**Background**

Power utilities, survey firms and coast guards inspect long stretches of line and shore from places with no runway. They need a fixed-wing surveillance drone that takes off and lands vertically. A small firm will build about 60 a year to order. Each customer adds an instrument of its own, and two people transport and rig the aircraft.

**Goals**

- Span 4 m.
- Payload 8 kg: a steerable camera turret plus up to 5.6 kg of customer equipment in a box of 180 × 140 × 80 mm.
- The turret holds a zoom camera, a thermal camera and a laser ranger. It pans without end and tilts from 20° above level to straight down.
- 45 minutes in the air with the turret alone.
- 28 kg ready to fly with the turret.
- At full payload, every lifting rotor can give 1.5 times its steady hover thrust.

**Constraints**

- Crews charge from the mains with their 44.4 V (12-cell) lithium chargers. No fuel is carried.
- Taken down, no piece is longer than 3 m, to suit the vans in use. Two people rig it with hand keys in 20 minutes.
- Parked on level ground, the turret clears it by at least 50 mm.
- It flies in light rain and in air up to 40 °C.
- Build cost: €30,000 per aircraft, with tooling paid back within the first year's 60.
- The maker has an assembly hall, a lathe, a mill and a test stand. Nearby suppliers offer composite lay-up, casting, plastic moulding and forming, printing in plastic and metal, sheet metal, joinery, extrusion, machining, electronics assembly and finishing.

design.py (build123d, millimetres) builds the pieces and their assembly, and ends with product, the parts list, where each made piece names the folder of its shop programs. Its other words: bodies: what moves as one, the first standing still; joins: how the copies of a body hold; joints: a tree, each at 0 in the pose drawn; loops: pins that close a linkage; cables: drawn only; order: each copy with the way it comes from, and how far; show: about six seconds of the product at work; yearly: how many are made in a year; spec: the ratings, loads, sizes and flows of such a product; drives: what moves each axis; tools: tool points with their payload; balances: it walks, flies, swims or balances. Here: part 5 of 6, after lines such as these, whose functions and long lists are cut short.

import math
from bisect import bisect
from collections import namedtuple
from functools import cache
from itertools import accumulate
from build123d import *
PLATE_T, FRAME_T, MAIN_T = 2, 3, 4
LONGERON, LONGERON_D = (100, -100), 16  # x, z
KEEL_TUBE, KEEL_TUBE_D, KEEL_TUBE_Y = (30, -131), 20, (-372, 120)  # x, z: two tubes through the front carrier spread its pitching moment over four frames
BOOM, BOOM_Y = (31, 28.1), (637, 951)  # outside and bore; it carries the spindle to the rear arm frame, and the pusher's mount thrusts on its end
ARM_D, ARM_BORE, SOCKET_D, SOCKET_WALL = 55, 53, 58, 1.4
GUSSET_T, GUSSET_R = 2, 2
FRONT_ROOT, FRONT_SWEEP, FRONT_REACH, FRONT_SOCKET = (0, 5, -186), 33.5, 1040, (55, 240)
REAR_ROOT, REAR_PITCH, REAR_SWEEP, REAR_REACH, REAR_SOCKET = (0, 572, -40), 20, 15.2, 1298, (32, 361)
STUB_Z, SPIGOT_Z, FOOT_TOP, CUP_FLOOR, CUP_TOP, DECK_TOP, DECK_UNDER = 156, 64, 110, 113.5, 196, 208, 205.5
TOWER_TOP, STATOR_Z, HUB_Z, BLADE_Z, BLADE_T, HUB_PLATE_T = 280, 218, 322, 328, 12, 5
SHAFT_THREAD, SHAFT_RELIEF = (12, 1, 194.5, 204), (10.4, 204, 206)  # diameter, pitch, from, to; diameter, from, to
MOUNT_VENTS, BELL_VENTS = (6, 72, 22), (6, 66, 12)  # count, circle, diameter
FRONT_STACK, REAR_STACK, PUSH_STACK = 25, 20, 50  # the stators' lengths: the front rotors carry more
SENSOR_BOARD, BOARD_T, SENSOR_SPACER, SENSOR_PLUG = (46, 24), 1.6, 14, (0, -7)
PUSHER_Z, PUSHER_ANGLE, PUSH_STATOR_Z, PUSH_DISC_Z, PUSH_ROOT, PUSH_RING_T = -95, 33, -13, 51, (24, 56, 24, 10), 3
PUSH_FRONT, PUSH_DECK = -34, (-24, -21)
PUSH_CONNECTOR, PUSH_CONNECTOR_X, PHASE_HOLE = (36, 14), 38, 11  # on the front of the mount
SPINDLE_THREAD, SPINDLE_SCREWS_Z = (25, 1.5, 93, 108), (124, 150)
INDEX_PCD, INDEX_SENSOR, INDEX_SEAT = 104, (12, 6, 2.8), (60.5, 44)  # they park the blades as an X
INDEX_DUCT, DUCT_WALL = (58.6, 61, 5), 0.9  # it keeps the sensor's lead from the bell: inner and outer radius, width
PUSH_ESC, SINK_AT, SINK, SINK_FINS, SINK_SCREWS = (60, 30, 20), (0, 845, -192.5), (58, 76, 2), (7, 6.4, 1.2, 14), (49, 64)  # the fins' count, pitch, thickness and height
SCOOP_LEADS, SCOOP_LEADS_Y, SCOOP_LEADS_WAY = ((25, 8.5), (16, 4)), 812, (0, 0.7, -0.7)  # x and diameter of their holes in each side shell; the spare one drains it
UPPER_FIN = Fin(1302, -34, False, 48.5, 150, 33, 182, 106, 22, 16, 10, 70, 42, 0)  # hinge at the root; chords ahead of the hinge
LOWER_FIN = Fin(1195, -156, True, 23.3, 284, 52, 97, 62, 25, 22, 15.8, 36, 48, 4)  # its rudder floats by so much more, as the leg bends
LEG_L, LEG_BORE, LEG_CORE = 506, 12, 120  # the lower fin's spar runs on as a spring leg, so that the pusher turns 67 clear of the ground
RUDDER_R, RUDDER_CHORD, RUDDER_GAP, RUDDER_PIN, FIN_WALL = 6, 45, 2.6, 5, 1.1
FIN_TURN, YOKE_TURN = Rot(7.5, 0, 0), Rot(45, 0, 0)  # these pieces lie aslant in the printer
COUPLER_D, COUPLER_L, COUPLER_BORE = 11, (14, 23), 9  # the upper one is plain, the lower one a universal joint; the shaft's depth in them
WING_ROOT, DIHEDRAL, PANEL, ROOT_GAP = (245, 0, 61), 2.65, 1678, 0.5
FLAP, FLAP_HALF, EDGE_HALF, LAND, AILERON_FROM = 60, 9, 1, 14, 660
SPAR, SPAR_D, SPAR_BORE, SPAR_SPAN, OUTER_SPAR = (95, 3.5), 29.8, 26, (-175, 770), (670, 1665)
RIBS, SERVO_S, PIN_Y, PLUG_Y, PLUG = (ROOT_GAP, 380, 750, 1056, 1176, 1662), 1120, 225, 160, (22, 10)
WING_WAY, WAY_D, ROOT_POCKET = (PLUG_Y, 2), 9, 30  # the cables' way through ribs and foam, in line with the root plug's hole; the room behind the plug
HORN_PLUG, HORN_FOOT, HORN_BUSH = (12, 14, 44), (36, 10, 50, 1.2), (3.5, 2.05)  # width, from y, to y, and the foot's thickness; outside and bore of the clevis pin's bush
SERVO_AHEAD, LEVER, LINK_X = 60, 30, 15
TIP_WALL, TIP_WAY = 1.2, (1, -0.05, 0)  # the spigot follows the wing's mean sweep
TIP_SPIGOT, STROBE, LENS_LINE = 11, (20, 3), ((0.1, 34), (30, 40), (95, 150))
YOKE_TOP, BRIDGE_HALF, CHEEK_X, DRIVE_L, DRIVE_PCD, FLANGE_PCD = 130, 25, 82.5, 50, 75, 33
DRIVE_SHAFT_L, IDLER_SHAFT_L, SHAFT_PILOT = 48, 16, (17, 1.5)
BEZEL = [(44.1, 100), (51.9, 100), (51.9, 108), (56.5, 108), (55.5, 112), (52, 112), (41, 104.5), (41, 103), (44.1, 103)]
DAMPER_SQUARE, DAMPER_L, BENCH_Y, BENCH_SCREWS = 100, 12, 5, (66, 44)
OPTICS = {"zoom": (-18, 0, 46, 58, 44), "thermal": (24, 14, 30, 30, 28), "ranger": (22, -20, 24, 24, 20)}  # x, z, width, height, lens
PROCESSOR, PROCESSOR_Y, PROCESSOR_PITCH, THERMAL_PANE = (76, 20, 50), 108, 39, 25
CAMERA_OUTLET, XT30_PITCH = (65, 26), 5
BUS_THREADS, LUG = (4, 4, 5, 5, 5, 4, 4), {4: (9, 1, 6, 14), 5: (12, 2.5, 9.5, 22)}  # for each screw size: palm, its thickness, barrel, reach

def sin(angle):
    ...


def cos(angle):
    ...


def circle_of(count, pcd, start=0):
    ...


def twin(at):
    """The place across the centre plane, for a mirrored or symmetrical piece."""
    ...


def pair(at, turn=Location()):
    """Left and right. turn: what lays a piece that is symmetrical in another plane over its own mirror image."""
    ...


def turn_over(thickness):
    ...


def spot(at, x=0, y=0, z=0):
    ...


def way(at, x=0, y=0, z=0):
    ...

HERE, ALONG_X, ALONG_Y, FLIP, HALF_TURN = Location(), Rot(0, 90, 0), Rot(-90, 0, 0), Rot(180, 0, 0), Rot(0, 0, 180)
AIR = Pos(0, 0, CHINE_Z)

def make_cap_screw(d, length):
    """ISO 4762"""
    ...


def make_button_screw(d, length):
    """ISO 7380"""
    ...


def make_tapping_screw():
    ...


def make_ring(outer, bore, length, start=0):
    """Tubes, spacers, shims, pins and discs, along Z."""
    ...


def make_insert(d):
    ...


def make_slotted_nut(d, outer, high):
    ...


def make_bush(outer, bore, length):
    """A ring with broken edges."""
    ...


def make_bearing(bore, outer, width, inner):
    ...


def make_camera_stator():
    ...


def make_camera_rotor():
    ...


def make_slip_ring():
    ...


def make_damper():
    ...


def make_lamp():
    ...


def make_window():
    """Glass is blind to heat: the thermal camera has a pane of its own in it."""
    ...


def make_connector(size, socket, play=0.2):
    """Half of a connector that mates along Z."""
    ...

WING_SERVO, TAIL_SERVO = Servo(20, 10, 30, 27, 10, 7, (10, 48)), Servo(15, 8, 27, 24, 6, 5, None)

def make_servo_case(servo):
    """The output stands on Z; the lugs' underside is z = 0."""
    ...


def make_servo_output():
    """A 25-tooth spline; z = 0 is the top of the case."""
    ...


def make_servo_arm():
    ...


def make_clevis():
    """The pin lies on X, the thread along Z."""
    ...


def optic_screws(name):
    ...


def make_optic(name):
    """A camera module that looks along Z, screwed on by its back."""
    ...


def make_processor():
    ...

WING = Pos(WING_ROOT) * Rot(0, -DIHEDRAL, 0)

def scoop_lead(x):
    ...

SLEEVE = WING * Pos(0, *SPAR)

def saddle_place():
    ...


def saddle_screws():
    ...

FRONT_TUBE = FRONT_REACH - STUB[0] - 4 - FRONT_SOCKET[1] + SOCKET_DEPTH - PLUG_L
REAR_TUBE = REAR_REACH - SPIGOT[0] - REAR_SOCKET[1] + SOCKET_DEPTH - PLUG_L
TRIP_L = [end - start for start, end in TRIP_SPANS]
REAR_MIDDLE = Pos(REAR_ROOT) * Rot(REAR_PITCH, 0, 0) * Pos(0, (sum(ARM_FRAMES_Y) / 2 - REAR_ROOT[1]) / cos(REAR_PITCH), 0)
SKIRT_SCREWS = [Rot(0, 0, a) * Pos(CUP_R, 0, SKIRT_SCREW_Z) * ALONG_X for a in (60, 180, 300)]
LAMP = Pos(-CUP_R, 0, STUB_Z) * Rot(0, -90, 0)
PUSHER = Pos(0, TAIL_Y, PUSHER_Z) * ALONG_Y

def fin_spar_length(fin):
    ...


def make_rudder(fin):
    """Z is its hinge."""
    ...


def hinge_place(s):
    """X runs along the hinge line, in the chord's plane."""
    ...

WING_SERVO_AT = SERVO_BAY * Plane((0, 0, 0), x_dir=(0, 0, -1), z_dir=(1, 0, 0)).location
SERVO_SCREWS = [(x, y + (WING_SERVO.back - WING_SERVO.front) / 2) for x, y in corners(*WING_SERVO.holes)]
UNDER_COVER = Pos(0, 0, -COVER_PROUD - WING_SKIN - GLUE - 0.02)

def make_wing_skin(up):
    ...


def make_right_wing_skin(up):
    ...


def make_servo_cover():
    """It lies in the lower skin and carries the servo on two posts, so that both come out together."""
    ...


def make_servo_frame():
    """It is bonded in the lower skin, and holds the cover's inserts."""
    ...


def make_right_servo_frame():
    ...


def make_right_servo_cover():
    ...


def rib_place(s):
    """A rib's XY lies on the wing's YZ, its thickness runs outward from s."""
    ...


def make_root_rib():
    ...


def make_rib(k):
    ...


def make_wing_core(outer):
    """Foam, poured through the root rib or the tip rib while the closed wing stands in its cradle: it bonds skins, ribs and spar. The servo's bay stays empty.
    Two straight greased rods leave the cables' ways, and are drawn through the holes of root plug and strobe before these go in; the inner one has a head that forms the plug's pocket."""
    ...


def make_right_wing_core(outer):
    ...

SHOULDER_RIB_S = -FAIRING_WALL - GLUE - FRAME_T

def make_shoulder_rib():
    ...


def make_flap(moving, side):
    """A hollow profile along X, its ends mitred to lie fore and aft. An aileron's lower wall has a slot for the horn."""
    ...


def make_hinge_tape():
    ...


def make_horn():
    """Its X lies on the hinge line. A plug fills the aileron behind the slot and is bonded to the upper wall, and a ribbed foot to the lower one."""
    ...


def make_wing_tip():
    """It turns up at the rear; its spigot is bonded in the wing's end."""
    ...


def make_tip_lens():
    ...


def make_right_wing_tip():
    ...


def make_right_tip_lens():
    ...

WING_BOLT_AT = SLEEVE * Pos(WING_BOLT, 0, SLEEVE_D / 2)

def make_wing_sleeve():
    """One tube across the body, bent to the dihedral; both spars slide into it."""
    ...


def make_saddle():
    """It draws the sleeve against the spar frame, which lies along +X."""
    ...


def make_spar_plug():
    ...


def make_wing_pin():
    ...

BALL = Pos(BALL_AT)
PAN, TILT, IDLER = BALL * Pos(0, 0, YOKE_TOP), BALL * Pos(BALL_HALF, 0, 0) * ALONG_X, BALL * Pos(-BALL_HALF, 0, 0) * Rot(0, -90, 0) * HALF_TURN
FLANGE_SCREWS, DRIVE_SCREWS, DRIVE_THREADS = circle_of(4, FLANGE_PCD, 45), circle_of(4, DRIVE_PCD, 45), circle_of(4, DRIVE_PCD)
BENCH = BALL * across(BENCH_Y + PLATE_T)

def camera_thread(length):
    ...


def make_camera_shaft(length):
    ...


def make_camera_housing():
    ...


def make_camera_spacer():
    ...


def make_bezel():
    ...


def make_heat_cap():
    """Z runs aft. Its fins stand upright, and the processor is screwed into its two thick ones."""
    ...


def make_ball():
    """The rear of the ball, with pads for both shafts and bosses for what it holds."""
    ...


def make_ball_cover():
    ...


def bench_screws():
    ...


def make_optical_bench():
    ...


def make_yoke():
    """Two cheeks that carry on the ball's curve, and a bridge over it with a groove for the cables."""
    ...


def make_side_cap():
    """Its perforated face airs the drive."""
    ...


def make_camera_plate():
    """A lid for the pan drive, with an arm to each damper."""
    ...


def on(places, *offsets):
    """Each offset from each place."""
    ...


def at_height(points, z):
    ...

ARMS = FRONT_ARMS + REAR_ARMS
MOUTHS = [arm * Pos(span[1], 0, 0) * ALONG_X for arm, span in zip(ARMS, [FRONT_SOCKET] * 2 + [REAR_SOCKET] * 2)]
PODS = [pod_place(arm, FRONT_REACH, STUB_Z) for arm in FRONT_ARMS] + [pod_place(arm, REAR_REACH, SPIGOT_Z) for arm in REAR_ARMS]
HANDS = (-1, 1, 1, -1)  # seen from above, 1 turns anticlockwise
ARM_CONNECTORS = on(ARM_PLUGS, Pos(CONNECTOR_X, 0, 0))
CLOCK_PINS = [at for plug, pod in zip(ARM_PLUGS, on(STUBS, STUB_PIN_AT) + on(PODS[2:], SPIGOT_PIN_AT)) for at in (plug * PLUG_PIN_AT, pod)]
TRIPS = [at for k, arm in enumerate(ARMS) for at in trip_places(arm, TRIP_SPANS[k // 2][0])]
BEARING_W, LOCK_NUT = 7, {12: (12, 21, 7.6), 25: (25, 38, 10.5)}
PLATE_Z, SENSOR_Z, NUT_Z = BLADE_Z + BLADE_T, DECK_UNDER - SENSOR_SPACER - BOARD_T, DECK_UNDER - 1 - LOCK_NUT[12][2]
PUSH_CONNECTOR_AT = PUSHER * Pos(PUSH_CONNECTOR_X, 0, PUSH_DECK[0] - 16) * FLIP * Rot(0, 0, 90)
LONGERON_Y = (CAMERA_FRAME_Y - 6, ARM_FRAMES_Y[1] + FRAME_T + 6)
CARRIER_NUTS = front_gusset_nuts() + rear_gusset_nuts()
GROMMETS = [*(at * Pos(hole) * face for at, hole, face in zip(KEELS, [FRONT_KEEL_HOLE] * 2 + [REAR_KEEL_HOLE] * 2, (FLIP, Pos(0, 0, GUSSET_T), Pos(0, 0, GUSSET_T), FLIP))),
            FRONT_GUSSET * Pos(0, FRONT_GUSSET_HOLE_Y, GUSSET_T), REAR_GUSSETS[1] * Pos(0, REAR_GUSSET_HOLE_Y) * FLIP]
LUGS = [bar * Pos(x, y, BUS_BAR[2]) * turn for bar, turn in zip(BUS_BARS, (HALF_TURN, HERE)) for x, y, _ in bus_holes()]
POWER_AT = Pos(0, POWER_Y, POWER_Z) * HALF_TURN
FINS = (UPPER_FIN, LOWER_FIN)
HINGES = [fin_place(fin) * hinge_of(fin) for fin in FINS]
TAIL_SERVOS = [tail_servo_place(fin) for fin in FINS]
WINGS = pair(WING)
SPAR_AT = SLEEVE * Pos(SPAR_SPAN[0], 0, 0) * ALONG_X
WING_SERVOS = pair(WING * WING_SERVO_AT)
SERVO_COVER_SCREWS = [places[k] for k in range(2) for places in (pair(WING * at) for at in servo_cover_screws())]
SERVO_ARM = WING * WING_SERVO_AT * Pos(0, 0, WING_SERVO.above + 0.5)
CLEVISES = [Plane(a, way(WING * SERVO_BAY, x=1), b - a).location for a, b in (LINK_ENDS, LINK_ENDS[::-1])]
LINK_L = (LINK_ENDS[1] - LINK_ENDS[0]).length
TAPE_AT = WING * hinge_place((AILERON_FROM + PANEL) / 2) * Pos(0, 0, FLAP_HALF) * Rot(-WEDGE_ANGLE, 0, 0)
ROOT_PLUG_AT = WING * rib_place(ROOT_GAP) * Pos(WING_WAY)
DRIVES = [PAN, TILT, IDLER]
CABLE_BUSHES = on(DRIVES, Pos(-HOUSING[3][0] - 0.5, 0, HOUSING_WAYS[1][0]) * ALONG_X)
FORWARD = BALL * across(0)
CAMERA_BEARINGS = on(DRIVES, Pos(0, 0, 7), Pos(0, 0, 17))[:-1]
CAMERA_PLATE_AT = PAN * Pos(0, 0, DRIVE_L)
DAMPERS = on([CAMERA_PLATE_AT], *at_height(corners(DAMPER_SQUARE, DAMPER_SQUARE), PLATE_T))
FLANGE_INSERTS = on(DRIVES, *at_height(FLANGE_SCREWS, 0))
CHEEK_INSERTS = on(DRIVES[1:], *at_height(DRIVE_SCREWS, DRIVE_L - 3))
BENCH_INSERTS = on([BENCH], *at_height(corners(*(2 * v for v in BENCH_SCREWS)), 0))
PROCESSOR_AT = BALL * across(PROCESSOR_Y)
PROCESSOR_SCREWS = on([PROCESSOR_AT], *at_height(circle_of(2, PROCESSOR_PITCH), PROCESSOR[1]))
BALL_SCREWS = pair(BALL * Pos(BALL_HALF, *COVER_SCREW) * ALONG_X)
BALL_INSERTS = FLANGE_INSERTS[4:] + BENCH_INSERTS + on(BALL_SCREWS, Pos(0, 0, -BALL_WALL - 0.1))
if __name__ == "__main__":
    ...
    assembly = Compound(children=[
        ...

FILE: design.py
        AIR * HINGES[1] * make_rudder(LOWER_FIN),  # Lower rudder-1
        *[AIR * at * Pos(0, 0, fin.height / cos(fin.sweep) - 26) * make_ring(RUDDER_PIN, 0, 40) for at, fin in zip(HINGES, FINS)],  # Rudder pin

        AIR * make_wing_sleeve(),  # Wing sleeve-1
        *[AIR * at * make_saddle() for at in pair(saddle_place(), HALF_TURN)],  # Saddle
        *[AIR * at * make_cap_screw(4, 12) for at in saddle_screws()],  # Saddle screw
        *[AIR * at * make_shoulder_rib() for at in pair(WING * rib_place(SHOULDER_RIB_S), turn_over(FRAME_T))],  # Shoulder rib
        *[AIR * at * make_connector(PLUG, True) for at in pair(ROOT_PLUG_AT * Pos(0, 0, -0.2))],  # Root socket
        *[AIR * at * make_connector(PLUG, False) for at in pair(ROOT_PLUG_AT)],  # Root plug
        *[AIR * at * make_cap_screw(5, 10) for at in pair(WING_BOLT_AT)],  # Wing bolt
        *[AIR * at * make_ring(SPAR_D, SPAR_BORE, SPAR_SPAN[1] - SPAR_SPAN[0]) for at in pair(SPAR_AT)],  # Main spar
        *[AIR * at * make_ring(SPAR_BORE - 0.2, SPAR_BORE - 2, OUTER_SPAR[1] - OUTER_SPAR[0]) for at in pair(SLEEVE * Pos(OUTER_SPAR[0], 0, 0) * ALONG_X)],  # Outer spar
        *[AIR * at * make_spar_plug() for at in pair(SPAR_AT, HALF_TURN)],  # Spar plug
        *[AIR * at * make_root_rib() for at in pair(WING * rib_place(RIBS[0]), turn_over(FRAME_T))],  # Root rib
        *[AIR * at * make_rib(1) for at in pair(WING * rib_place(RIBS[1]), turn_over(PLATE_T))],  # Inner rib
        *[AIR * at * make_rib(2) for at in pair(WING * rib_place(RIBS[2]), turn_over(PLATE_T))],  # Middle rib
        *[AIR * at * make_rib(3) for at in pair(WING * rib_place(RIBS[3]), turn_over(PLATE_T))],  # Servo rib
        *[AIR * at * make_rib(4) for at in pair(WING * rib_place(RIBS[4]), turn_over(PLATE_T))],  # Outer rib
        *[AIR * at * make_rib(5) for at in pair(WING * rib_place(RIBS[5]), turn_over(PLATE_T))],  # Tip rib
        *[AIR * at * make_wing_pin() for at in pair(WING * Pos(RIBS[0] + FRAME_T, PIN_Y, 0) * ALONG_X)],  # Wing pin
        AIR * WINGS[0] * make_wing_skin(1),  # Left upper skin-1
        AIR * WINGS[1] * make_right_wing_skin(1),  # Right upper skin-1
        AIR * WINGS[0] * make_wing_skin(-1),  # Left lower skin-1
        AIR * WINGS[1] * make_right_wing_skin(-1),  # Right lower skin-1
        AIR * WINGS[0] * make_wing_core(False),  # Left inner core-1
        AIR * WINGS[1] * make_right_wing_core(False),  # Right inner core-1
        AIR * WINGS[0] * make_wing_core(True),  # Left outer core-1
        AIR * WINGS[1] * make_right_wing_core(True),  # Right outer core-1
        AIR * WINGS[0] * make_servo_cover(),  # Left servo cover-1
        AIR * WINGS[1] * make_right_servo_cover(),  # Right servo cover-1
        AIR * WINGS[0] * make_servo_frame(),  # Left servo frame-1
        AIR * WINGS[1] * make_right_servo_frame(),  # Right servo frame-1
        *[AIR * at * UNDER_COVER * make_insert(3) for at in SERVO_COVER_SCREWS],  # Servo insert
        *[AIR * at * make_button_screw(3, 6) for at in SERVO_COVER_SCREWS],  # Servo cover screw
        AIR * WING * hinge_place(ROOT_GAP) * make_flap(False, 1),  # Left trailing edge-1
        AIR * twin(WING * hinge_place(ROOT_GAP)) * make_flap(False, -1),  # Right trailing edge-1
        AIR * WING * hinge_place(AILERON_FROM + 2) * make_flap(True, 1),  # Left aileron-1
        AIR * twin(WING * hinge_place(AILERON_FROM + 2)) * make_flap(True, -1),  # Right aileron-1
        *[AIR * at * make_hinge_tape() for at in pair(TAPE_AT)],  # Hinge tape
        *[AIR * at * make_horn() for at in pair(WING * hinge_place(SERVO_S) * Pos(LINK_X, 0, 0))],  # Horn
        *[AIR * at * Pos(-PLATE_T / 2, 0, 0) * ALONG_X * make_ring(*HORN_BUSH, PLATE_T) for at in pair(CLEVISES[1])],  # Horn bush
        *[AIR * at * make_servo_case(WING_SERVO) for at in WING_SERVOS],  # Wing servo
        *[AIR * at * Pos(0, 0, WING_SERVO.above) * make_servo_output() for at in WING_SERVOS],  # Wing servo output
        *[AIR * at * make_tapping_screw() for at in on(WING_SERVOS, *at_height(SERVO_SCREWS, 2.5))],  # Servo screw
        *[AIR * at * make_servo_arm() for at in pair(SERVO_ARM, HALF_TURN)],  # Servo arm
        *[AIR * at * make_button_screw(3, 6) for at in pair(SERVO_ARM * Pos(0, 0, 5.5))],  # Arm screw
        *[AIR * at * make_clevis() for at in CLEVISES + [twin(c) for c in CLEVISES]],  # Clevis
        *[AIR * at * Pos(-3, 0, 0) * ALONG_X * make_ring(2, 0, 6) for at in CLEVISES + [twin(c) for c in CLEVISES]],  # Clevis pin
        *[AIR * at * make_ring(3, 0, 30, -30) for at in pair(CLEVISES[0] * Pos(0, 0, LINK_L / 2 + 15))],  # Pushrod
        AIR * WING * Pos(PANEL, 0, 0) * make_wing_tip(),  # Left wing tip-1
        AIR * twin(WING * Pos(PANEL, 0, 0)) * make_right_wing_tip(),  # Right wing tip-1
        AIR * WING * Pos(PANEL, 0, 0) * make_tip_lens(),  # Left tip lens-1
        AIR * twin(WING * Pos(PANEL, 0, 0)) * make_right_tip_lens(),  # Right tip lens-1
        *[AIR * at * make_lamp() for at in pair(WING * rib_place(RIBS[-1] + PLATE_T) * Pos(*STROBE))],  # Strobe

        AIR * BALL * make_ball(),  # Ball-1
        AIR * BALL * make_ball_cover(),  # Ball cover-1

        AIR * FORWARD * make_bezel(),  # Bezel-1
        AIR * FORWARD * Pos(0, 0, BEZEL[0][1]) * make_window(),  # Window-1
        AIR * FORWARD * Pos(*OPTICS["thermal"][:2], BEZEL[0][1]) * make_ring(THERMAL_PANE, 0, 3),  # Thermal window-1
        AIR * BALL * ALONG_Y * make_heat_cap(),  # Heat cap-1
        *[AIR * at * make_insert(3) for at in BALL_INSERTS],  # Ball insert
        *[AIR * at * make_button_screw(3, 6) for at in BALL_SCREWS],  # Ball screw
        AIR * BENCH * make_optical_bench(),  # Optical bench-1
        *[AIR * at * Pos(0, 0, PLATE_T) * make_button_screw(3, 6) for at in BENCH_INSERTS],  # Bench screw
        AIR * BENCH * Pos(*OPTICS["zoom"][:2], PLATE_T) * make_optic("zoom"),  # Zoom camera-1
        AIR * BENCH * Pos(*OPTICS["thermal"][:2], PLATE_T) * make_optic("thermal"),  # Thermal camera-1
        AIR * BENCH * Pos(*OPTICS["ranger"][:2], PLATE_T) * make_optic("ranger"),  # Laser ranger-1
        *[AIR * BENCH * at * FLIP * make_button_screw(3, 6) for at in at_height(bench_screws(), 0)],  # Optic screw
        AIR * PROCESSOR_AT * make_processor(),  # Video processor-1
        *[AIR * at * make_cap_screw(3, 25) for at in PROCESSOR_SCREWS],  # Processor screw
        AIR * BALL * YOKE_TURN.inverse() * make_yoke(),  # Yoke-1
        *[AIR * at * make_insert(3) for at in FLANGE_INSERTS[:4] + CHEEK_INSERTS],  # Yoke insert
        *[AIR * at * make_camera_shaft(DRIVE_SHAFT_L) for at in DRIVES[:2]],  # Drive shaft
        AIR * IDLER * make_camera_shaft(IDLER_SHAFT_L),  # Idler shaft-1
        *[AIR * at * Pos(0, 0, 3) * make_button_screw(3, 8) for at in FLANGE_INSERTS],  # Flange screw
        *[AIR * at * make_camera_housing() for at in DRIVES],  # Drive housing
        *[AIR * at * make_ring(4.95, 3.9, 2) for at in CABLE_BUSHES],  # Cable bush
        *[AIR * at * make_bearing(20, 32, BEARING_W, False) for at in CAMERA_BEARINGS],  # Camera bearing outer
        *[AIR * at * make_bearing(20, 32, BEARING_W, True) for at in CAMERA_BEARINGS],  # Camera bearing inner
        *[AIR * at * Pos(0, 0, 14) * make_camera_spacer() for at in DRIVES[:2]],  # Camera spacer
        *[AIR * at * Pos(0, 0, 26) * make_camera_stator() for at in DRIVES[:2]],  # Camera stator
        *[AIR * at * Pos(0, 0, 24) * make_camera_rotor() for at in DRIVES[:2]],  # Camera rotor
        *[AIR * at * Pos(0, 0, 37) * make_ring(38, 20.04, 4) for at in DRIVES[:2]],  # Encoder ring
        *[AIR * at * Pos(0, 0, 40) * make_bush(60.9, 39, 2.5) for at in DRIVES[:2]],  # Encoder head
        *[AIR * at * Pos(0, 0, 41) * make_slotted_nut(20, 32, 6) for at in DRIVES[:2]],  # Camera nut
        *[AIR * at * Pos(0, 0, DRIVE_L) * make_side_cap() for at in DRIVES[1:]],  # Side cap
        *[AIR * at * Pos(0, 0, 6) * make_cap_screw(3, 10) for at in CHEEK_INSERTS],  # Cap screw
        AIR * CAMERA_PLATE_AT * make_camera_plate(),  # Camera plate-1
        *[AIR * CAMERA_PLATE_AT * at * make_button_screw(3, 5) for at in at_height(DRIVE_THREADS, PLATE_T)],  # Plate screw
        AIR * CAMERA_PLATE_AT * Pos(0, 0, PLATE_T) * make_slip_ring(),  # Slip ring-1
        AIR * CAMERA_PLATE_AT * Pos(0, 0, PLATE_T - 18.1) * make_ring(12.9, 0, 6),  # Slip ring rotor-1
        *[AIR * at * make_damper() for at in DAMPERS],  # Damper
        *[AIR * at * make_button_screw(4, 6) for at in on(DAMPERS, Pos(0, 0, -PLATE_T) * FLIP) + on(DAMPERS, Pos(0, 0, DAMPER_L + PLATE_T))],  # Damper screw
    ])


# ---------------------------------------------------------------- the product
LIGHT, GREY, DARK, BLACK, ORANGE = "#9a9da0 paint", "#85888c paint", "#505356 paint", "#1e1f21 paint", "#e2650f paint"
CARBON, BLACK_METAL, ORANGE_METAL, GREY_METAL = "#2c2d30 plastic", "#161618 anodised aluminium", "#e2650f anodised aluminium", "#74777b anodised aluminium"
ALLOY, SHEET = "aluminium 6061-T6", "aluminium 5052-H32"
SIDES, CORNERS = ("Left", "Right"), ("front left", "front right", "rear left", "rear right")
UP, DOWN, AFT, AHEAD, LEFT, RIGHT = [0, 0, 1], [0, 0, -1], [0, 1, 0], [0, -1, 0], [1, 0, 0], [-1, 0, 0]
FRONT_MOTOR, REAR_MOTOR = (f"frameless outrunner motor 100 x {stack}, 140 rpm/V, 44 V 100 A" for stack in (FRONT_STACK, REAR_STACK))
CAMERA_MOTOR = "frameless torque motor 60 x 10, 12 V 2 A"
PUSH_MOTOR, WING_SERVO_NAME, TAIL_SERVO_NAME = ("frameless outrunner motor 100 x 50, 130 rpm/V, 44 V 180 A", "digital servo 40 x 20, 12 V 2.2 A, 2.5 N m",
                                                "digital servo 35 x 15, 12 V 1.8 A, 2 N m")
PITCH = {3: 0.5, 4: 0.7, 5: 0.8}


def made(material, finish, *names, **more):
    return {name: {"folder": name.lower().replace(" ", "_"), "material": material, "finish": finish, **more} for name in names}


def standard(size, *names):
    return {name: {"bought": size} for name in names}


def unit(name, bought, grams, finish="black plastic", **more):
    return {name: {"bought": bought, "grams": grams, "finish": finish, **more}}


def carbon_tube(name, outer, bore, length, more=""):
    return unit(name, f"carbon tube {outer} x {bore} x {length}{more}", round(1.55e-3 * math.pi / 4 * (outer ** 2 - bore ** 2) * length), CARBON, material="carbon fibre")


def thread(d, start, end, male=False, pitch=None):
    return {"male": male, "d": d, "pitch": pitch or PITCH[d], "from": list(start), "to": list(end)}


def outer_thread(d, pitch, z0, z1):
    return [thread(d, (0, 0, z0), (0, 0, z1), True, pitch)]


def coupler_thread(length):
    z = length - COUPLER_BORE / 2
    return [thread(3, (COUPLER_D / 2, 0, z), (RUDDER_PIN / 2, 0, z))]


def optic_threads(name):
    return [thread(3, (x, y, 0), (x, y, 6)) for x, y in optic_screws(name)]


def c(name, k=0):
    """The name of a copy, counted from 0."""
    return f"{name}-{k + 1}"


def cs(name, count, k=0):
    """The names of the copies of the k-th unit, each of which has count."""
    return [c(name, count * k + i) for i in range(count)]


def by_end(name, k):
    """A piece that differs between the front and the rear arms."""
    return c(f"{'Front' if k < 2 else 'Rear'} {name}", k % 2)


def by_side(name, k):
    return c(f"{SIDES[k]} {name}")


def boot_name(k):
    return by_side("front boot" if k < 2 else "rear boot", k % 2)


def trip_names(k):
    return cs(f"{'Front' if k < 2 else 'Rear'} trip strip", 2, k % 2)


def blade_names(k):
    return cs("Anticlockwise blade" if HANDS[k] > 0 else "Clockwise blade", 2, k // 2)


def bearing(name, k):
    return [c(f"{name} bearing outer", k), c(f"{name} bearing inner", k)]


def joined(how, piece, *others):
    return [[piece, other, how] for other in others]


def put(names, direction=None, travel=None, **more):
    step = {"put": [names] if isinstance(names, str) else names, **more}
    return {**step, "from": list(direction), "travel": travel} if direction else step


def group(name, *steps):
    return {"group": name, "steps": list(steps)}


def each(names, places, travel, z=1):
    """One step a copy, each along its own Z."""
    return [put(name, way(at, z=z), travel) for name, at in zip(names, places)]


def hinge(name, on_body, moves, at, limits=None, **more):
    return {"name": name, "type": "hinge", "on": on_body, "moves": moves, "at": spot(AIR * at), "axis": way(at, z=1), **({"range": limits} if limits else {}), **more}


FRAMES = [c(name) for name in ("Camera frame", "Tray frame", "Battery frame", "Main frame", "Spar frame", "Front arm frame", "Rear arm frame")]
SIDE_SHELLS = [by_side("side shell", k) for k in range(2)]
SPLICES, SPINE_NAMES = [by_side("splice", k) for k in range(2)], [c("Front spine cover"), c("Rear spine cover")]
CHINE_RAIL_NAMES = [by_side(f"{end} chine rail", k) for end in ("front", "middle", "rear") for k in range(2)]
HOOKS = [by_side(f"{end} hook", k) for end in ("front", "rear") for k in range(2)]
RAIL_FRAMES = {c("Front keel rail"): [FRAMES[4]], c("Middle keel rail"): [FRAMES[5]], c("Rear keel rail"): [c("Tail frame")], c("Front spine rail"): [FRAMES[5]],
               c("Rear spine rail"): [c("Tail frame")]}
POSTS = [c("Hatch post"), *cs("Hatch lug", 2), *cs("Front deck post", 2), *cs("Rear deck post", 2)]
DECK_UNITS = {c("Front deck liner"): [c("Isolator key"), c("Arming button")], c("Rear deck liner"): [c("Breather"), c("Satellite receiver")]}
GUSSETS = [c("Front gusset"), c("Lower gusset"), *cs("Rear gusset", 2)]
NUT_GUSSETS = GUSSETS[:1] * 2 + GUSSETS[2:]  # four nuts each
GROMMET_SEATS = [*cs("Front keel", 2), *cs("Rear keel", 2), GUSSETS[0], GUSSETS[3]]
FIN_NAMES, FIN_CAPS, COUPLER_NAMES = ("Upper", "Lower"), (c("Fin cap"), c("Tail skid")), (c("Coupler"), c("Universal joint"))
CONE_HALVES = [by_side("tail cone", k) for k in range(2)]
OPTIC_NAMES = [c(name) for name in ("Zoom camera", "Thermal camera", "Laser ranger")]
SHELL_PATH = [[4, 0, 0], [56, 14, 1], [40, 11, 4], [300, 77, 32]]  # off the sleeve, then along the rear socket
CAMERA_SHAFTS = [*cs("Drive shaft", 2), c("Idler shaft")]


def wing_ribs(k):
    return [c(name, k) for name in ("Root rib", "Inner rib", "Middle rib", "Servo rib", "Outer rib", "Tip rib")]


def wing_cores(k):
    return [by_side("inner core", k), by_side("outer core", k)]


def motor_parts(k):
    """Stator and magnet ring."""
    return [c(f"Long {name.lower()}" if k < 2 else name, k % 2) for name in ("Motor stator", "Magnet ring")]


def rotor_pieces(k):
    names = ("Motor shaft", "Motor spacer", "Shaft shim", "Shaft nut", "Sensor magnet", "Motor bell", "Propeller hub", "Hub plate")
    pivots = [*cs("Blade sleeve", 2, k), *cs("Blade washer", 4, k), *cs("Blade screw", 2, k), *cs("Blade nut", 2, k)]
    return [*(c(name, k) for name in names), motor_parts(k)[1], *cs("Motor bearing inner", 2, k), *blade_names(k), *cs("Hub screw", 4, k), *pivots]


def camera_rings(ring, k):
    """A drive has two bearings, the idler one."""
    return cs(f"Camera bearing {ring}", 2, k)[:2 - k // 2]


def shaft_side(k):
    """What turns with a camera shaft."""
    drive = [c(name, k) for name in ("Camera spacer", "Camera nut", "Camera rotor", "Encoder ring") if k < 2]
    return [CAMERA_SHAFTS[k], *cs("Flange screw", 4, k), *camera_rings("inner", k), *drive]


def housing_side(k):
    return [c("Drive housing", k), c("Cable bush", k), *camera_rings("outer", k), *([c("Camera stator", k), c("Encoder head", k)] if k < 2 else [])]


def arm_joins(k):
    tube, foot, cup, mount = by_end("arm", k), by_end("foot", k), by_end("cup", k), c("Motor mount", k)
    carrier, (plug_pin, pod_pin) = GUSSETS[:2] if k < 2 else GUSSETS[2:], cs("Clocking pin", 2, k)
    return [
        *joined("weld", by_end("socket", k), *carrier), *joined("weld", by_end("keel", k), *carrier),
        *joined("press", by_end("socket", k), c("Key pin", k)), *joined("glue", boot_name(k), by_end("socket", k)),
        *joined("clamp", by_end("clamp", k), by_end("socket", k)), *joined("glue", c("Receptacle holder", k), by_end("socket", k), c("Arm receptacle", k)),
        *joined("glue", c("Connector holder", k), c("Arm plug", k), c("Arm connector", k)),
        *joined("glue", tube, c("Arm plug", k), by_end("collar", k), c("Pod stub", k) if k < 2 else foot), *(joined("weld", cup, c("Pod stub", k)) if k < 2 else []),
        *joined("glue", tube, *trip_names(k), *([] if k < 2 else [c("Rear sleeve", k % 2)])),
        *joined("press", c("Arm plug", k), plug_pin), *(joined("press", c("Pod stub", k), pod_pin) if k < 2 else joined("glue", foot, pod_pin)),
        *joined("press", foot, *cs("Foot insert", 4, k)), *joined("glue", foot, c("Bumper", k), c("Foot collar", k)),
        *joined("glue", cup, c("Pod lamp", k), c("Thermal pad", k)), *joined("glue", c("Thermal pad", k), c("Speed controller", k)),
        *joined("glue", mount, motor_parts(k)[0], *([] if k < 2 else [c("Stator spacer", k % 2)])), *(join for how in ("press", "glue") for join in joined(how, mount, *cs("Motor bearing outer", 2, k))),
        *joined("glue", c("Motor bell", k), motor_parts(k)[1]), *joined("glue", c("Motor shaft", k), c("Sensor magnet", k))]


def wing_joins(k):
    skins, shoulders = [by_side("upper skin", k), by_side("lower skin", k)], [by_side("shoulder", k), by_side("shoulder tail", k)]
    return [
        *joined("glue", c("Shoulder rib", k), shoulders[0], c("Wing sleeve"), c("Root socket", k)), *joined("glue", SIDE_SHELLS[k], *shoulders), *joined("glue", *shoulders),
        *joined("glue", c("Main spar", k), c("Spar plug", k), c("Outer spar", k), *wing_ribs(k)[:3]), *joined("glue", c("Outer spar", k), *wing_ribs(k)[3:]),
        *joined("glue", c("Tip rib", k), c("Strobe", k)), *joined("glue", c("Root rib", k), c("Wing pin", k), c("Root plug", k)), *joined("glue", *skins),
        *(join for skin in skins for join in joined("glue", skin, *wing_ribs(k), *wing_cores(k), by_side("trailing edge", k), by_side("wing tip", k))),
        *joined("glue", by_side("wing tip", k), by_side("tip lens", k)), *joined("glue", by_side("servo frame", k), skins[1]), *joined("press", by_side("servo frame", k), *cs("Servo insert", 4, k)),
        *joined("glue", c("Hinge tape", k), skins[0], by_side("aileron", k)), *joined("glue", c("Horn", k), by_side("aileron", k), c("Horn bush", k)),
        *joined("press", c("Servo arm", k), c("Wing servo output", k)), *([a, b, "press"] for a, b in zip(cs("Clevis", 2, k), cs("Clevis pin", 2, k)))]


def fin_joins(k):
    spar, rudder = c(f"{FIN_NAMES[k]} fin spar"), c(f"{FIN_NAMES[k]} rudder")
    return [*joined("glue", spar, (CONE_HALVES[1], c("Knuckle"))[k], c(f"{FIN_NAMES[k]} fin"), FIN_CAPS[k]), *joined("glue", c(f"{FIN_NAMES[k]} fin"), FIN_CAPS[k]),
            *joined("press", COUPLER_NAMES[k], c("Tail servo output", k)), *joined("glue", rudder, c("Rudder shaft", k), c("Rudder pin", k))]


def moves(*steps):
    """A path: each step is a direction and a length."""
    return [[round(v * length, 3) for v in direction] for direction, length in steps]


def carrier_steps(end):
    """Two sockets and two keels between two gussets, welded as a V in a jig. Nuts, grommets, receptacles and pins go in after it is anodised."""
    name, arms, (first, second) = ("front", "rear")[end], (2 * end, 2 * end + 1), GUSSETS[2 * end:2 * end + 2]
    direction = way(REAR_MIDDLE, z=1) if end else DOWN
    tabs = moves((direction, GUSSET_T), (UP if end else DOWN, 90))
    nuts = [put(c("Clinch nut", n), path=moves((way(at, z=1), 4), (LEFT if at.position.X > 0 else RIGHT, 22), (way(at, z=-1), 40))) for n, at in enumerate(CARRIER_NUTS) if (n > 7) == end]
    grommets = [put(c("Grommet", k), path=moves((way(GROMMETS[k], z=1), 4), (way(MOUTHS[k], z=1), 360) if end else (AHEAD, 120))) for k in arms]
    return [group(f"{name} weldment", put(first), put([by_end("keel", k) for k in arms], path=tabs), put([by_end("socket", k) for k in arms], direction, 80), put(second, path=tabs)),
            group(f"{name} carrier", put(f"@{name} weldment"), *nuts, *grommets, put(c("Grommet", 4 + end), way(GROMMETS[4 + end], z=1), 10),
                  *(put(c(name, k), way(MOUTHS[k], z=1), 145) for k in arms for name in ("Receptacle holder", "Arm receptacle")),
                  *(put(c("Key pin", k), way(MOUTHS[k], y=1), 62) for k in arms))]


def arm_steps(k):
    """Propeller, motor, pod and arm, each built on the bench."""
    inward, name = way(MOUTHS[k], z=-1), CORNERS[k]
    cup = f"@{name} cup" if k < 2 else by_end("cup", k)
    (stator, ring), washers = motor_parts(k), cs("Blade washer", 4, k)
    plug_pin, pod_pin = each(cs("Clocking pin", 2, k), CLOCK_PINS[2 * k:], 10)
    return [
        *([group(f"{name} cup", put(by_end("cup", k)), put(c("Pod stub", k), inward, 30))] if k < 2 else []),
        group(f"{name} bell", put(c("Motor bell", k)), put(ring, DOWN, 45)),
        group(f"{name} propeller", put(c("Propeller hub", k)), *(put(names, UP, 30) for names in (cs("Blade sleeve", 2, k), washers[::2], blade_names(k), washers[1::2], c("Hub plate", k))),
              put(cs("Blade screw", 2, k), UP, 40), put(cs("Blade nut", 2, k), DOWN, 15)),
        group(f"{name} motor", put(c("Motor mount", k)), *([] if k < 2 else [put(c("Stator spacer", k % 2), UP, 80)]), put(stator, UP, 80),
              put(bearing("Motor", 2 * k), DOWN, 30), put(c("Motor spacer", k), UP, 80),
              put(bearing("Motor", 2 * k + 1), UP, 20), put(c("Motor shaft", k), UP, 100), put(c("Shaft shim", k), DOWN, 30), put(c("Shaft nut", k), DOWN, 30),
              put(c("Sensor magnet", k), DOWN, 20), put(cs("Sensor spacer", 2, k), DOWN, 30), put(c("Sensor board", k), DOWN, 20), put(cs("Sensor screw", 2, k), DOWN, 30),
              put(f"@{name} bell", UP, 130), put(f"@{name} propeller", UP, 20), put(cs("Hub screw", 4, k), UP, 40)),
        group(f"{name} arm", put(by_end("foot", k)), put(cs("Foot insert", 4, k), UP, 10), put(c("Bumper", k), DOWN, 10), put(c("Foot collar", k), UP, 20), put(cup, UP, 20),
              put(cs("Foot screw", 4, k), UP, 100), put(c("Pod lamp", k), way(PODS[k] * LAMP, z=1), 15), put(c("Thermal pad", k), UP, 90), put(c("Speed controller", k), UP, 90),
              put(by_end("arm", k), inward, 80), pod_pin, put(by_end("collar", k), inward, 1100), *([] if k < 2 else [put(c("Rear sleeve", k % 2), inward, 180)]),
              *(put(strip, way(at, y=1), 10) for strip, at in zip(trip_names(k), TRIPS[2 * k:])), put(c("Arm plug", k), inward, 30), plug_pin,
              put(c("Connector holder", k), inward, 20), put(c("Arm connector", k), inward, 20), put(f"@{name} motor", UP, 30),
              *each(cs("Skirt screw", 3, k), on([PODS[k]], *SKIRT_SCREWS), 10))]


def wing_steps(k):
    place = WINGS[k]
    out, inward, top, under = way(place, x=1 - 2 * k), way(place, x=2 * k - 1), way(place, z=1), way(place, z=-1)
    shaft, rod_way = way(WING_SERVOS[k], z=1), way([HERE * CLEVISES[0], twin(CLEVISES[0])][k], z=1)
    root, inner, middle, servo, outer, tip = wing_ribs(k)
    screws = SERVO_COVER_SCREWS[4 * k:]
    return [
        group(f"{SIDES[k]} servo", put([c("Wing servo", k), c("Wing servo output", k)]), put(c("Servo arm", k), shaft, 10), put(c("Arm screw", k), shaft, 10)),
        group(f"{SIDES[k]} servo cover", put(by_side("servo cover", k)), put(f"@{SIDES[k]} servo", top, 50), put(cs("Servo screw", 4, k), shaft, 20)),
        group(f"{SIDES[k]} lower skin", put(by_side("lower skin", k)), put(by_side("servo frame", k), top, 30), *each(cs("Servo insert", 4, k), screws, 10)),
        group(f"{SIDES[k]} pushrod", put(c("Clevis", 2 * k)), put(c("Pushrod", k), rod_way, 20), put(c("Clevis", 2 * k + 1), rod_way, 20)),
        group(f"{SIDES[k]} wing", put(c("Main spar", k)), put(c("Spar plug", k), inward, 30), put(root, out, 800), put(c("Wing pin", k), out, 30),
              put(inner, out, 420), put(middle, out, 40), put(c("Outer spar", k), out, 110), put(servo, out, 630), put(outer, out, 510), put(tip, out, 10),
              put(f"@{SIDES[k]} lower skin", under, 50), put(by_side("upper skin", k), top, 50), put(wing_cores(k), in_place="poured"),
              put(c("Root plug", k), inward, 30), put(c("Strobe", k), out, 30), put(by_side("wing tip", k), way(place, *sided(k, TIP_WAY)[0]), 20),
              put(f"@{SIDES[k]} servo cover", under, 40), *each(cs("Servo cover screw", 4, k), screws, 10),
              put(by_side("tip lens", k), AHEAD, 200), put(by_side("trailing edge", k), AFT, 20), put(by_side("aileron", k), AFT, 80), put(c("Hinge tape", k), top, 10),
              put(c("Horn", k), under, 20), put(c("Horn bush", k), shaft, 10), put(f"@{SIDES[k]} pushrod", under, 20), put(cs("Clevis pin", 2, k), shaft, 10))]


def housing_steps(k):
    out, inward = way(DRIVES[k], z=1), way(DRIVES[k], z=-1)
    drive = [put(c("Camera spacer", k), out, 45), put(bearing("Camera", 2 * k + 1), out, 40), put(c("Camera stator", k), out, 35)] if k < 2 else []
    return group(f"housing {k + 1}", put(c("Drive housing", k)), put(c("Cable bush", k), way(DRIVES[k], x=-1), 10), put(bearing("Camera", 2 * k), inward, 15), *drive)


def drive_steps(k):
    out = way(DRIVES[k], z=1)
    inside = [c(name, k) for name in ("Camera rotor", "Encoder ring", "Encoder head", "Camera nut") if k < 2]
    return [put(CAMERA_SHAFTS[k], out, 60), put(cs("Flange screw", 4, k), out, 60), put(f"@housing {k + 1}", out, 60), *(put(name, out, 40) for name in inside),
            *([put(c("Side cap", k - 1), out, 10), put(cs("Cap screw", 4, k - 1), out, 20)] if k else [])]


def fin_steps(k):
    names = [(c("Upper fin spar"), "@leg")[k], c(f"{FIN_NAMES[k]} fin"), c(f"{FIN_NAMES[k]} rudder"), c("Rudder pin", k), FIN_CAPS[k], *[c("Leg foot")] * k]
    return [put(name, way(HINGES[k], z=1), travel) for name, travel in zip(names, (120, 490, 360, 40, 190, 40))]


def lead(d, colour, *points, bodies=("airframe",)):
    """A cable through points of the airframe; bodies: what carries each point, the last one standing for the rest."""
    points = [Vector(p) for p in points]
    ways = [(b - a).normalized() for a, b in zip(points[:1] + points, points[1:] + points[-1:])]
    return {"d": d, "finish": f"{colour} rubber",
            "through": [[bodies[min(k, len(bodies) - 1)], spot(AIR, *p), [round(v, 3) for v in w]] for k, (p, w) in enumerate(zip(points, ways))]}


def twisted(d, *points, pads=((), ()), **more):
    """A red and a black core side by side, d across; pads: further points of each."""
    points = [Vector(p) for p in points]
    aside = [(b - a).cross(Vector(3, 2, 4)).normalized() * d / 4 for a, b in zip(points[:1] + points, points[1:] + points[-1:])]
    return [lead(d / 2, colour, *(p + v * side for p, v in zip(points, aside)), *end, **more) for side, colour, end in zip((1, -1), ("red", "black"), pads)]


def within(at, *points):
    return [(at * Pos(p)).position for p in points]


def xt30_pads(x, y):
    """Down on plus and minus of a plug on the power board: minus is pad 1, and plus lies further along X."""
    return [within(POWER_AT, (x + dx, y, 12), (x + dx, y, BOARD_T)) for dx in (XT30_PITCH, 0)]


def sided(k, *points):
    """Points given for the left side, on side k."""
    return [Vector(p[0] * (1 - 2 * (k % 2)), p[1], p[2]) for p in map(tuple, points)]


def from_bus(n, core, toward):
    """The start of a plus (0), minus (1) or signal (2) lead: at the n-th pair of lugs, or at the flight controller."""
    if core == 2:
        return [(-28 + 7 * n, 172 + toward * 46, -4), (-28 + 7 * n, 172 + toward * 60, -2)]
    *_, barrel, reach = LUG[BUS_THREADS[n]]
    return within(LUGS[7 * core + n], (reach, 0, barrel / 2), (reach + 6, 0, barrel / 2 + 1), (reach + 16, toward * (2 * core - 1) * 14, 12 + n))


def arm_leads(k, core):
    """From the bus to the socket's receptacle, and from the arm's connector to the pod."""
    d, colour = CORES[core]
    off, arm, pod = (-1, 1, 0)[core] * 5.4, ARMS[k], PODS[k]
    behind, ahead = (within(ARM_CONNECTORS[k], *((0, 1.7 * off, z) for z in zs)) for zs in ((-26, -16.2), (14, 40)))
    if k < 2:
        x = (34, 122, -28 + 7 * k)[core]
        over = [(x, 104, 4), (x + 0.4 * ((-110, 116)[k] - x), 72 + off, 22)]
        beside = sided(k, (off - 120, 56, -6), (off - 130, 46, -76), (off - 120, 36, -120), (-90, 20 + off, -134), (off - 69, 0, -134))
        start = [*from_bus(k, core, -1), *over, *beside, *sided(k, (off - 63, off / 2 - 22, -142), (-46, off - 38, -148), (-30, off - 42, -147.5), (-13, off - 42, -149.5), (0, off - 42, -159), (27, off - 38, -177))]
        start += within(arm, (70, off - 8 * (1 - 2 * k), 8))
        end = [*within(arm, (FRONT_REACH - 120, off, 4)), *within(pod, (30, -off, STUB_Z + 2), (-12, -off, 154), (-28, -off, 138), (-29, -off, 130))]
    else:
        x = (34, 122, -28 + 7 * (k + 3))[core]
        start = [*from_bus(k + 3, core, 1), (0.8 * x, 270, 28), *sided(k, (off - 16, 470, 36), (off - 16, 536, 30))]
        start += [*within(REAR_MIDDLE, *sided(k, (-12, off + 4, 52), (-5, off + 9, 31), (6, off + 4, 12), (22, off + 1, 5))), *within(arm, (60, off, 6))]
        end = [*within(arm, (REAR_REACH - 120, off, 0)), *within(pod, (26, -off, 62), (4, -off, 80), (2, -off, 108), (0, -off, 134), (-15, -off, 150), (-31, -off, 138), (-32, -off, 130))]
    return [lead(d, colour, *start, *behind), lead(d, colour, *ahead, *end)]


def pod_leads(k):
    """Three phases, the parking sensor and the lamp."""
    x, y = circle_of(6, MOUNT_VENTS[1], 30)[2]
    return [lead(10, "black", *within(PODS[k], (x, y, 130), (x, y, STATOR_Z - 4))), *twisted(2.5, *within(PODS[k], (*SENSOR_PLUG, SENSOR_Z), (-8, -16, 160), (-18, -22, 130))),
            lead(2, "grey", *within(PODS[k], (-47, 0, STUB_Z), (-38, -4, STUB_Z - 2), (-33, -16, 142), (-33, -19, 130)))]


def pusher_lead(core):
    """From the bus, through the skin under the tail, to the controller in the scoop."""
    d, colour = (8, CORES[core][1]) if core < 2 else CORES[core]
    x, side, hole = (22, 130, 0)[core], core == 1, scoop_lead(SCOOP_LEADS[core // 2][0])
    down = [(34, 700, 2), (36, 742, -50), (34, 772, -110)] if core == 0 else [(10, 700, 2), (-24, 742, -50), (-32, 772, -110)] if side else [(46, 700, 2), (46, 738, -56), (24, 770, -118)]
    end = [(26, 842, -181), (24, 860, -182), (PUSH_ESC[1] / 2, 866, -182)] if core < 2 else [(18, 818, -173), (19, 832, -175), (PUSH_ESC[1] / 2, 840, -176)]
    through = [hole + Vector(SCOOP_LEADS_WAY) * step for step in (-16, 0, 12 if core < 2 else 3)]
    return lead(d, colour, *from_bus(4, core, 1), (0.7 * x, 270, 36), (30 + 9 * core, 480, 34), (26 + 10 * core, 528, 34), (22 + 10 * core, 642, 33), *down, *sided(side, *through, *end))


def pusher_motor_leads():
    """Phases and sensor go round the boom with slack, by which the drive comes out far enough to be unplugged. From the receptacle, the sensor's lead runs in the cowl's duct."""
    duct = sum(INDEX_DUCT[:2]) / 2
    slack = [(0, 875, -182), (0, 890, -179), (-3, 906, -163), (-14, 912, -143), (-36, 908, -120), (-42, 902, -88), (-22, 897, -60), (10, 895, -56), (31, 899, -72), (38, 911, -91)]
    return [lead(10, "black", *slack, *within(PUSH_CONNECTOR_AT, (0, 0, 14))), lead(10, "black", *within(PUSHER, *((PUSH_CONNECTOR_X, 0, z) for z in (PUSH_DECK[0], PUSH_STATOR_Z - 4)))),
            *twisted(2.5, *within(PUSHER, (45, 0, -36), (51, 0, -38.5), (57, 0, -36), (59.4, 0, -31), *((duct, 0, z) for z in (-25, -15, 10, 30)), (59.4, 0, INDEX_SEAT[1] - INDEX_SENSOR[0] / 2)))]


def wing_leads(k):
    """Body to socket, plug to servo, and plug to strobe, which passes under the spar in the servo's bay."""
    plug = lambda s: (WING * Pos(s, *WING_WAY)).position
    along = lambda dy: within(WING, *((s, WING_WAY[0] + dy, WING_WAY[1]) for s in (ROOT_POCKET, ROOT_POCKET + 30, *RIBS[1:3], RIBS[3] - 30, RIBS[3])))
    return [lead(5, "grey", *sided(k, (12, 146, 6), (24, 146, 42), (70, 150, 62), plug(-50), plug(-15.7))),
            *twisted(3, *sided(k, plug(14.5), *along(1.8), *within(WING * WING_SERVO_AT, (0, -5, -46), (0, -10, -WING_SERVO.below)))),
            lead(2.5, "grey", *sided(k, plug(14.5), *along(-2), *within(WING, (1065, 153, 1), (1068, 130, -2), (1069, 108, -10), (1074, SPAR[0], -12.6), (1090, 76, -10), (1140, 30, 1),
                                                                                 *((s, *STROBE) for s in (RIBS[4] - 8, RIBS[4] + 30, RIBS[5] + PLATE_T - 10)))))]


def tail_leads(k):
    """Through boom and spindle, under or over its cross screws."""
    x, z = 3 - 6 * k, PUSHER_Z + 9 * k - 4.5
    past_lower = [(6, 1156, -98), (20, 1166, -96), (26, 1200, -90), (14, 1232, -92)] if k == 0 else [(0, 1154, -88)]
    return twisted(2.5, (x - 30, 218, 2), (x - 30, 260, 30), (x - 36, 390, 20), (x - 30, 450, -30), (x - 20, 490, -110), (x - 10, 530, -126), (x, 590, z - 8),
                *((0, y, z) for y in (630, 660, 880, 1085, 1145)), *past_lower,
                *within(TAIL_SERVOS[k], (0, -3, -TAIL_SERVO.below - 7), (0, -4, -TAIL_SERVO.below)))


def yoke_route(k):
    """From the slip ring along the bridge's groove into one cheek's housing."""
    groove = [(125.3 * sin(a), 0, 125.3 * cos(a)) for a in (5, 15, 25, 35, 43)]
    return within(BALL, *sided(k, (-3.5, 2 - 4 * k, YOKE_TOP + 35), (-3.5, 2 - 4 * k, YOKE_TOP + 8), *groove, (98, 0, 62), (113, 0, 46), (118.5, 0, 35), (118.5, 0, 27)))


def along_side(k, lane):
    """Forward through the frames, clear of payload and batteries, and up through the chine plate."""
    return sided(k, (142 - lane, 40, -20), (138 - lane, 0, -40), (132 - lane, -121, -50), (124 - lane, -366, -52), (118 - lane, -454, -46), (113 - lane, -496, -16),
                 (104 - lane, -514, 6))


def to_nose(lane):
    """From the flight controller."""
    return [(16 - lane, 126, -4), (16 - lane, 108, 2), (50 - lane, 70 - lane, 32), (116 - lane, 56 - lane, 20), *along_side(0, lane)]


CORES = [(5.2, "red"), (5.2, "black"), (3.5, "grey")]

product = {
    "name": "VTOL fixed-wing surveillance drone",
    "yearly": 60,
    "pieces": {
        **made("ASA", LIGHT, "Hatch", "Nose shell"), **made("ASA", DARK, "Belly shell", "Left side shell", "Right side shell", "Deck"),
        **made("ASA", GREY, *(f"{side} {name}" for side in SIDES for name in ("upper skin", "lower skin", "trailing edge", "aileron"))),
        **made("PA12", GREY, "Left servo cover", "Right servo cover", "Horn", "Rear sleeve"),
        **made("phenolic laminate", CARBON, "Camera frame", "Tray frame", "Battery frame", "Main frame", "Spar frame", "Front arm frame", "Rear arm frame", "Battery tray", "Camera beam"),
        **made("plywood", "birch", "Chine plate", "Tail frame", "Avionics plate", "Avionics beam", "Deck sill", "Shoulder rib", "Root rib", "Inner rib", "Middle rib", "Servo rib", "Outer rib", "Tip rib"),
        **made("foam", "black foam", "Deck gasket", "Hatch gasket", "Arch gasket"),
        **made("PA12", LIGHT, "Nose tip"), **made("PA12", DARK, "Left front boot", "Right front boot", "Left rear boot", "Right rear boot", "Pusher cowl", "Scoop", "Spinner", "Left tail cone", "Right tail cone",
               "Upper fin", "Lower fin", "Upper rudder", "Lower rudder", "Tail skid", *(f"{side} {name}" for side in SIDES for name in ("shoulder", "shoulder tail", "wing tip"))),
        **made("PA12", BLACK, "Chin fairing", "Breather", "Front foot", "Rear foot", "Ball", "Ball cover", "Yoke", "Side cap", "Front spine cover", "Rear spine cover"), **made("PA12", ORANGE, "Fin cap"),
        **made("PA12", "black plastic", "Hatch post", "Hatch lug", "Front deck post", "Rear deck post", "Bus holder", "Hatch liner", "Front deck liner", "Rear deck liner",
               "Left servo frame", "Right servo frame", "Front keel rail", "Middle keel rail", "Rear keel rail", "Front spine rail", "Rear spine rail", "Receptacle holder", "Connector holder",
               "Cleat", *(f"{side} {name}" for side in SIDES for name in ("splice", "front hook", "rear hook", "front chine rail", "middle chine rail", "rear chine rail"))),
        **made("resin", "#e2650f plastic", "Left tip lens", "Right tip lens"),
        **made(ALLOY, "#55575b anodised aluminium", "Front socket", "Rear socket"), **made(SHEET, "#55575b anodised aluminium", "Front gusset", "Lower gusset", "Rear gusset", "Front keel", "Rear keel"),
        **made(ALLOY, ORANGE_METAL, "Front collar", "Rear collar", "Foot collar"),
        **made(ALLOY, ORANGE_METAL, "Front clamp", folder="arm_clamp"), **made(ALLOY, GREY_METAL, "Rear clamp", folder="arm_clamp"),
        **made(ALLOY, BLACK_METAL, "Pod stub", "Front cup", "Rear cup", "Motor mount", "Motor bell", "Propeller hub", "Hub plate", "Pusher mount", "Pusher bell", "Drive housing", "Bezel", "Heat cap"),
        **made("aluminium 6063-T6", BLACK_METAL, "Pusher sink"),
        # Aluminium that touches carbon is anodised
        **made(ALLOY, GREY_METAL, "Arm plug", "Spar plug", "Knuckle"), **made("aluminium 7075-T6", GREY_METAL, "Wing sleeve"),
        **made(ALLOY, "aluminium", "Motor spacer", "Stator spacer", "Short spacer", "Long spacer", "Camera spacer", "Saddle", "Wing pin", "Idler shaft"), **made("aluminium 7075-T6", "aluminium", "Rudder shaft"),
        **made(SHEET, "aluminium", "Blade ring", "Optical bench", "Camera plate"), **made("copper", "copper", "Bus bar"), **made("FR4", "green", "Power board", "Sensor board"),
        **made("aluminium 7075-T6", "aluminium", "Motor shaft", threads=outer_thread(*SHAFT_THREAD)), **made("aluminium 7075-T6", GREY_METAL, "Spindle", threads=outer_thread(*SPINDLE_THREAD)),

        **made(ALLOY, "aluminium", "Drive shaft", threads=outer_thread(*camera_thread(DRIVE_SHAFT_L))),

        **carbon_tube("Longeron", LONGERON_D, LONGERON_D - 2, LONGERON_Y[1] - LONGERON_Y[0]), **carbon_tube("Front arm", ARM_D, ARM_BORE, FRONT_TUBE, ", drilled"),
        **carbon_tube("Rear arm", ARM_D, ARM_BORE, REAR_TUBE, ", drilled"), **carbon_tube("Main spar", SPAR_D, SPAR_BORE, SPAR_SPAN[1] - SPAR_SPAN[0]),
        **carbon_tube("Outer spar", SPAR_BORE - 0.2, SPAR_BORE - 2, OUTER_SPAR[1] - OUTER_SPAR[0]), **carbon_tube("Keel tube", KEEL_TUBE_D, KEEL_TUBE_D - 2, KEEL_TUBE_Y[1] - KEEL_TUBE_Y[0]),
        **{name: entry for end, length in zip(("Front", "Rear"), TRIP_L)
           for name, entry in unit(f"{end} trip strip", f"self-adhesive turbulator tape 4 x 0.8 x {length}", round(length * 0.004, 1), CARBON, material="PVC").items()},
        **carbon_tube("Upper fin spar", UPPER_FIN.spar_d, UPPER_FIN.spar_d - 2, fin_spar_length(UPPER_FIN)),
        **carbon_tube("Lower fin spar", LOWER_FIN.spar_d, LEG_BORE, LEG_L), **carbon_tube("Tail boom", *BOOM, BOOM_Y[1] - BOOM_Y[0]),
        **unit("Leg core", f"carbon rod {LEG_BORE - 0.2} x {LEG_CORE}", 20, CARBON, material="carbon fibre"), **unit("Leg foot", "rubber ball foot 28 for 16 mm tube", 14, "black rubber", material="rubber"),
        **{name: entry for side in SIDES for end, grams in (("inner", 266), ("outer", 94))
           for name, entry in unit(f"{side} {end} core", "two-part polyurethane resin, expands to 32 kg/m3", grams, "#d9cfa3 plastic", material="polyurethane resin").items()},
        **unit("Clockwise blade", "carbon propeller blade 28 x 9.2 CW", 45, "#3d3f42 plastic", material="carbon fibre"),
        **unit("Anticlockwise blade", "carbon propeller blade 28 x 9.2 CCW", 45, "#3d3f42 plastic", material="carbon fibre"),
        **unit("Pusher blade", "carbon pusher blade 31 x 16", 62, CARBON, material="carbon fibre"),
        **unit("Long motor stator", FRONT_MOTOR, 405, "copper"), **unit("Long magnet ring", FRONT_MOTOR, 184, "steel"),
        **unit("Motor stator", REAR_MOTOR, 330, "copper"), **unit("Magnet ring", REAR_MOTOR, 150, "steel"),
        **unit("Blade sleeve", "stainless steel spacer sleeve 8 x 5.2 x 17", 4, "stainless steel", material="stainless steel 304"),
        **unit("Blade washer", "PTFE washer 20 x 8.1 x 0.5", 0.3, "white plastic", material="PTFE"),
        **unit("Pusher stator", PUSH_MOTOR, 765, "copper"), **unit("Pusher magnet ring", PUSH_MOTOR, 353, "steel"), **unit("Index sensor", "Hall switch 5 V with leads", 1),
        **unit("Speed controller", "brushless speed controller 12S 100 A with CAN and parking input", 75),
        **unit("Pusher controller", "brushless speed controller 12S 200 A in a finned case, with CAN and parking input", 110),
        **unit("Pusher thermal pad", "adhesive thermal pad 60 x 30 x 0.5", 2, "grey rubber"),
        **unit("Pusher receptacle", "keyed socket, 3 poles of 180 A and 3 signal pins", 24), **unit("Pusher connector", "keyed plug, 3 poles of 180 A and 3 signal pins", 24),
        **unit("Arm receptacle", "blind-mate socket, 2 floating poles of 100 A and 4 signal pins", 14), **unit("Arm connector", "blind-mate plug, 2 poles of 100 A and 4 signal pins", 14),
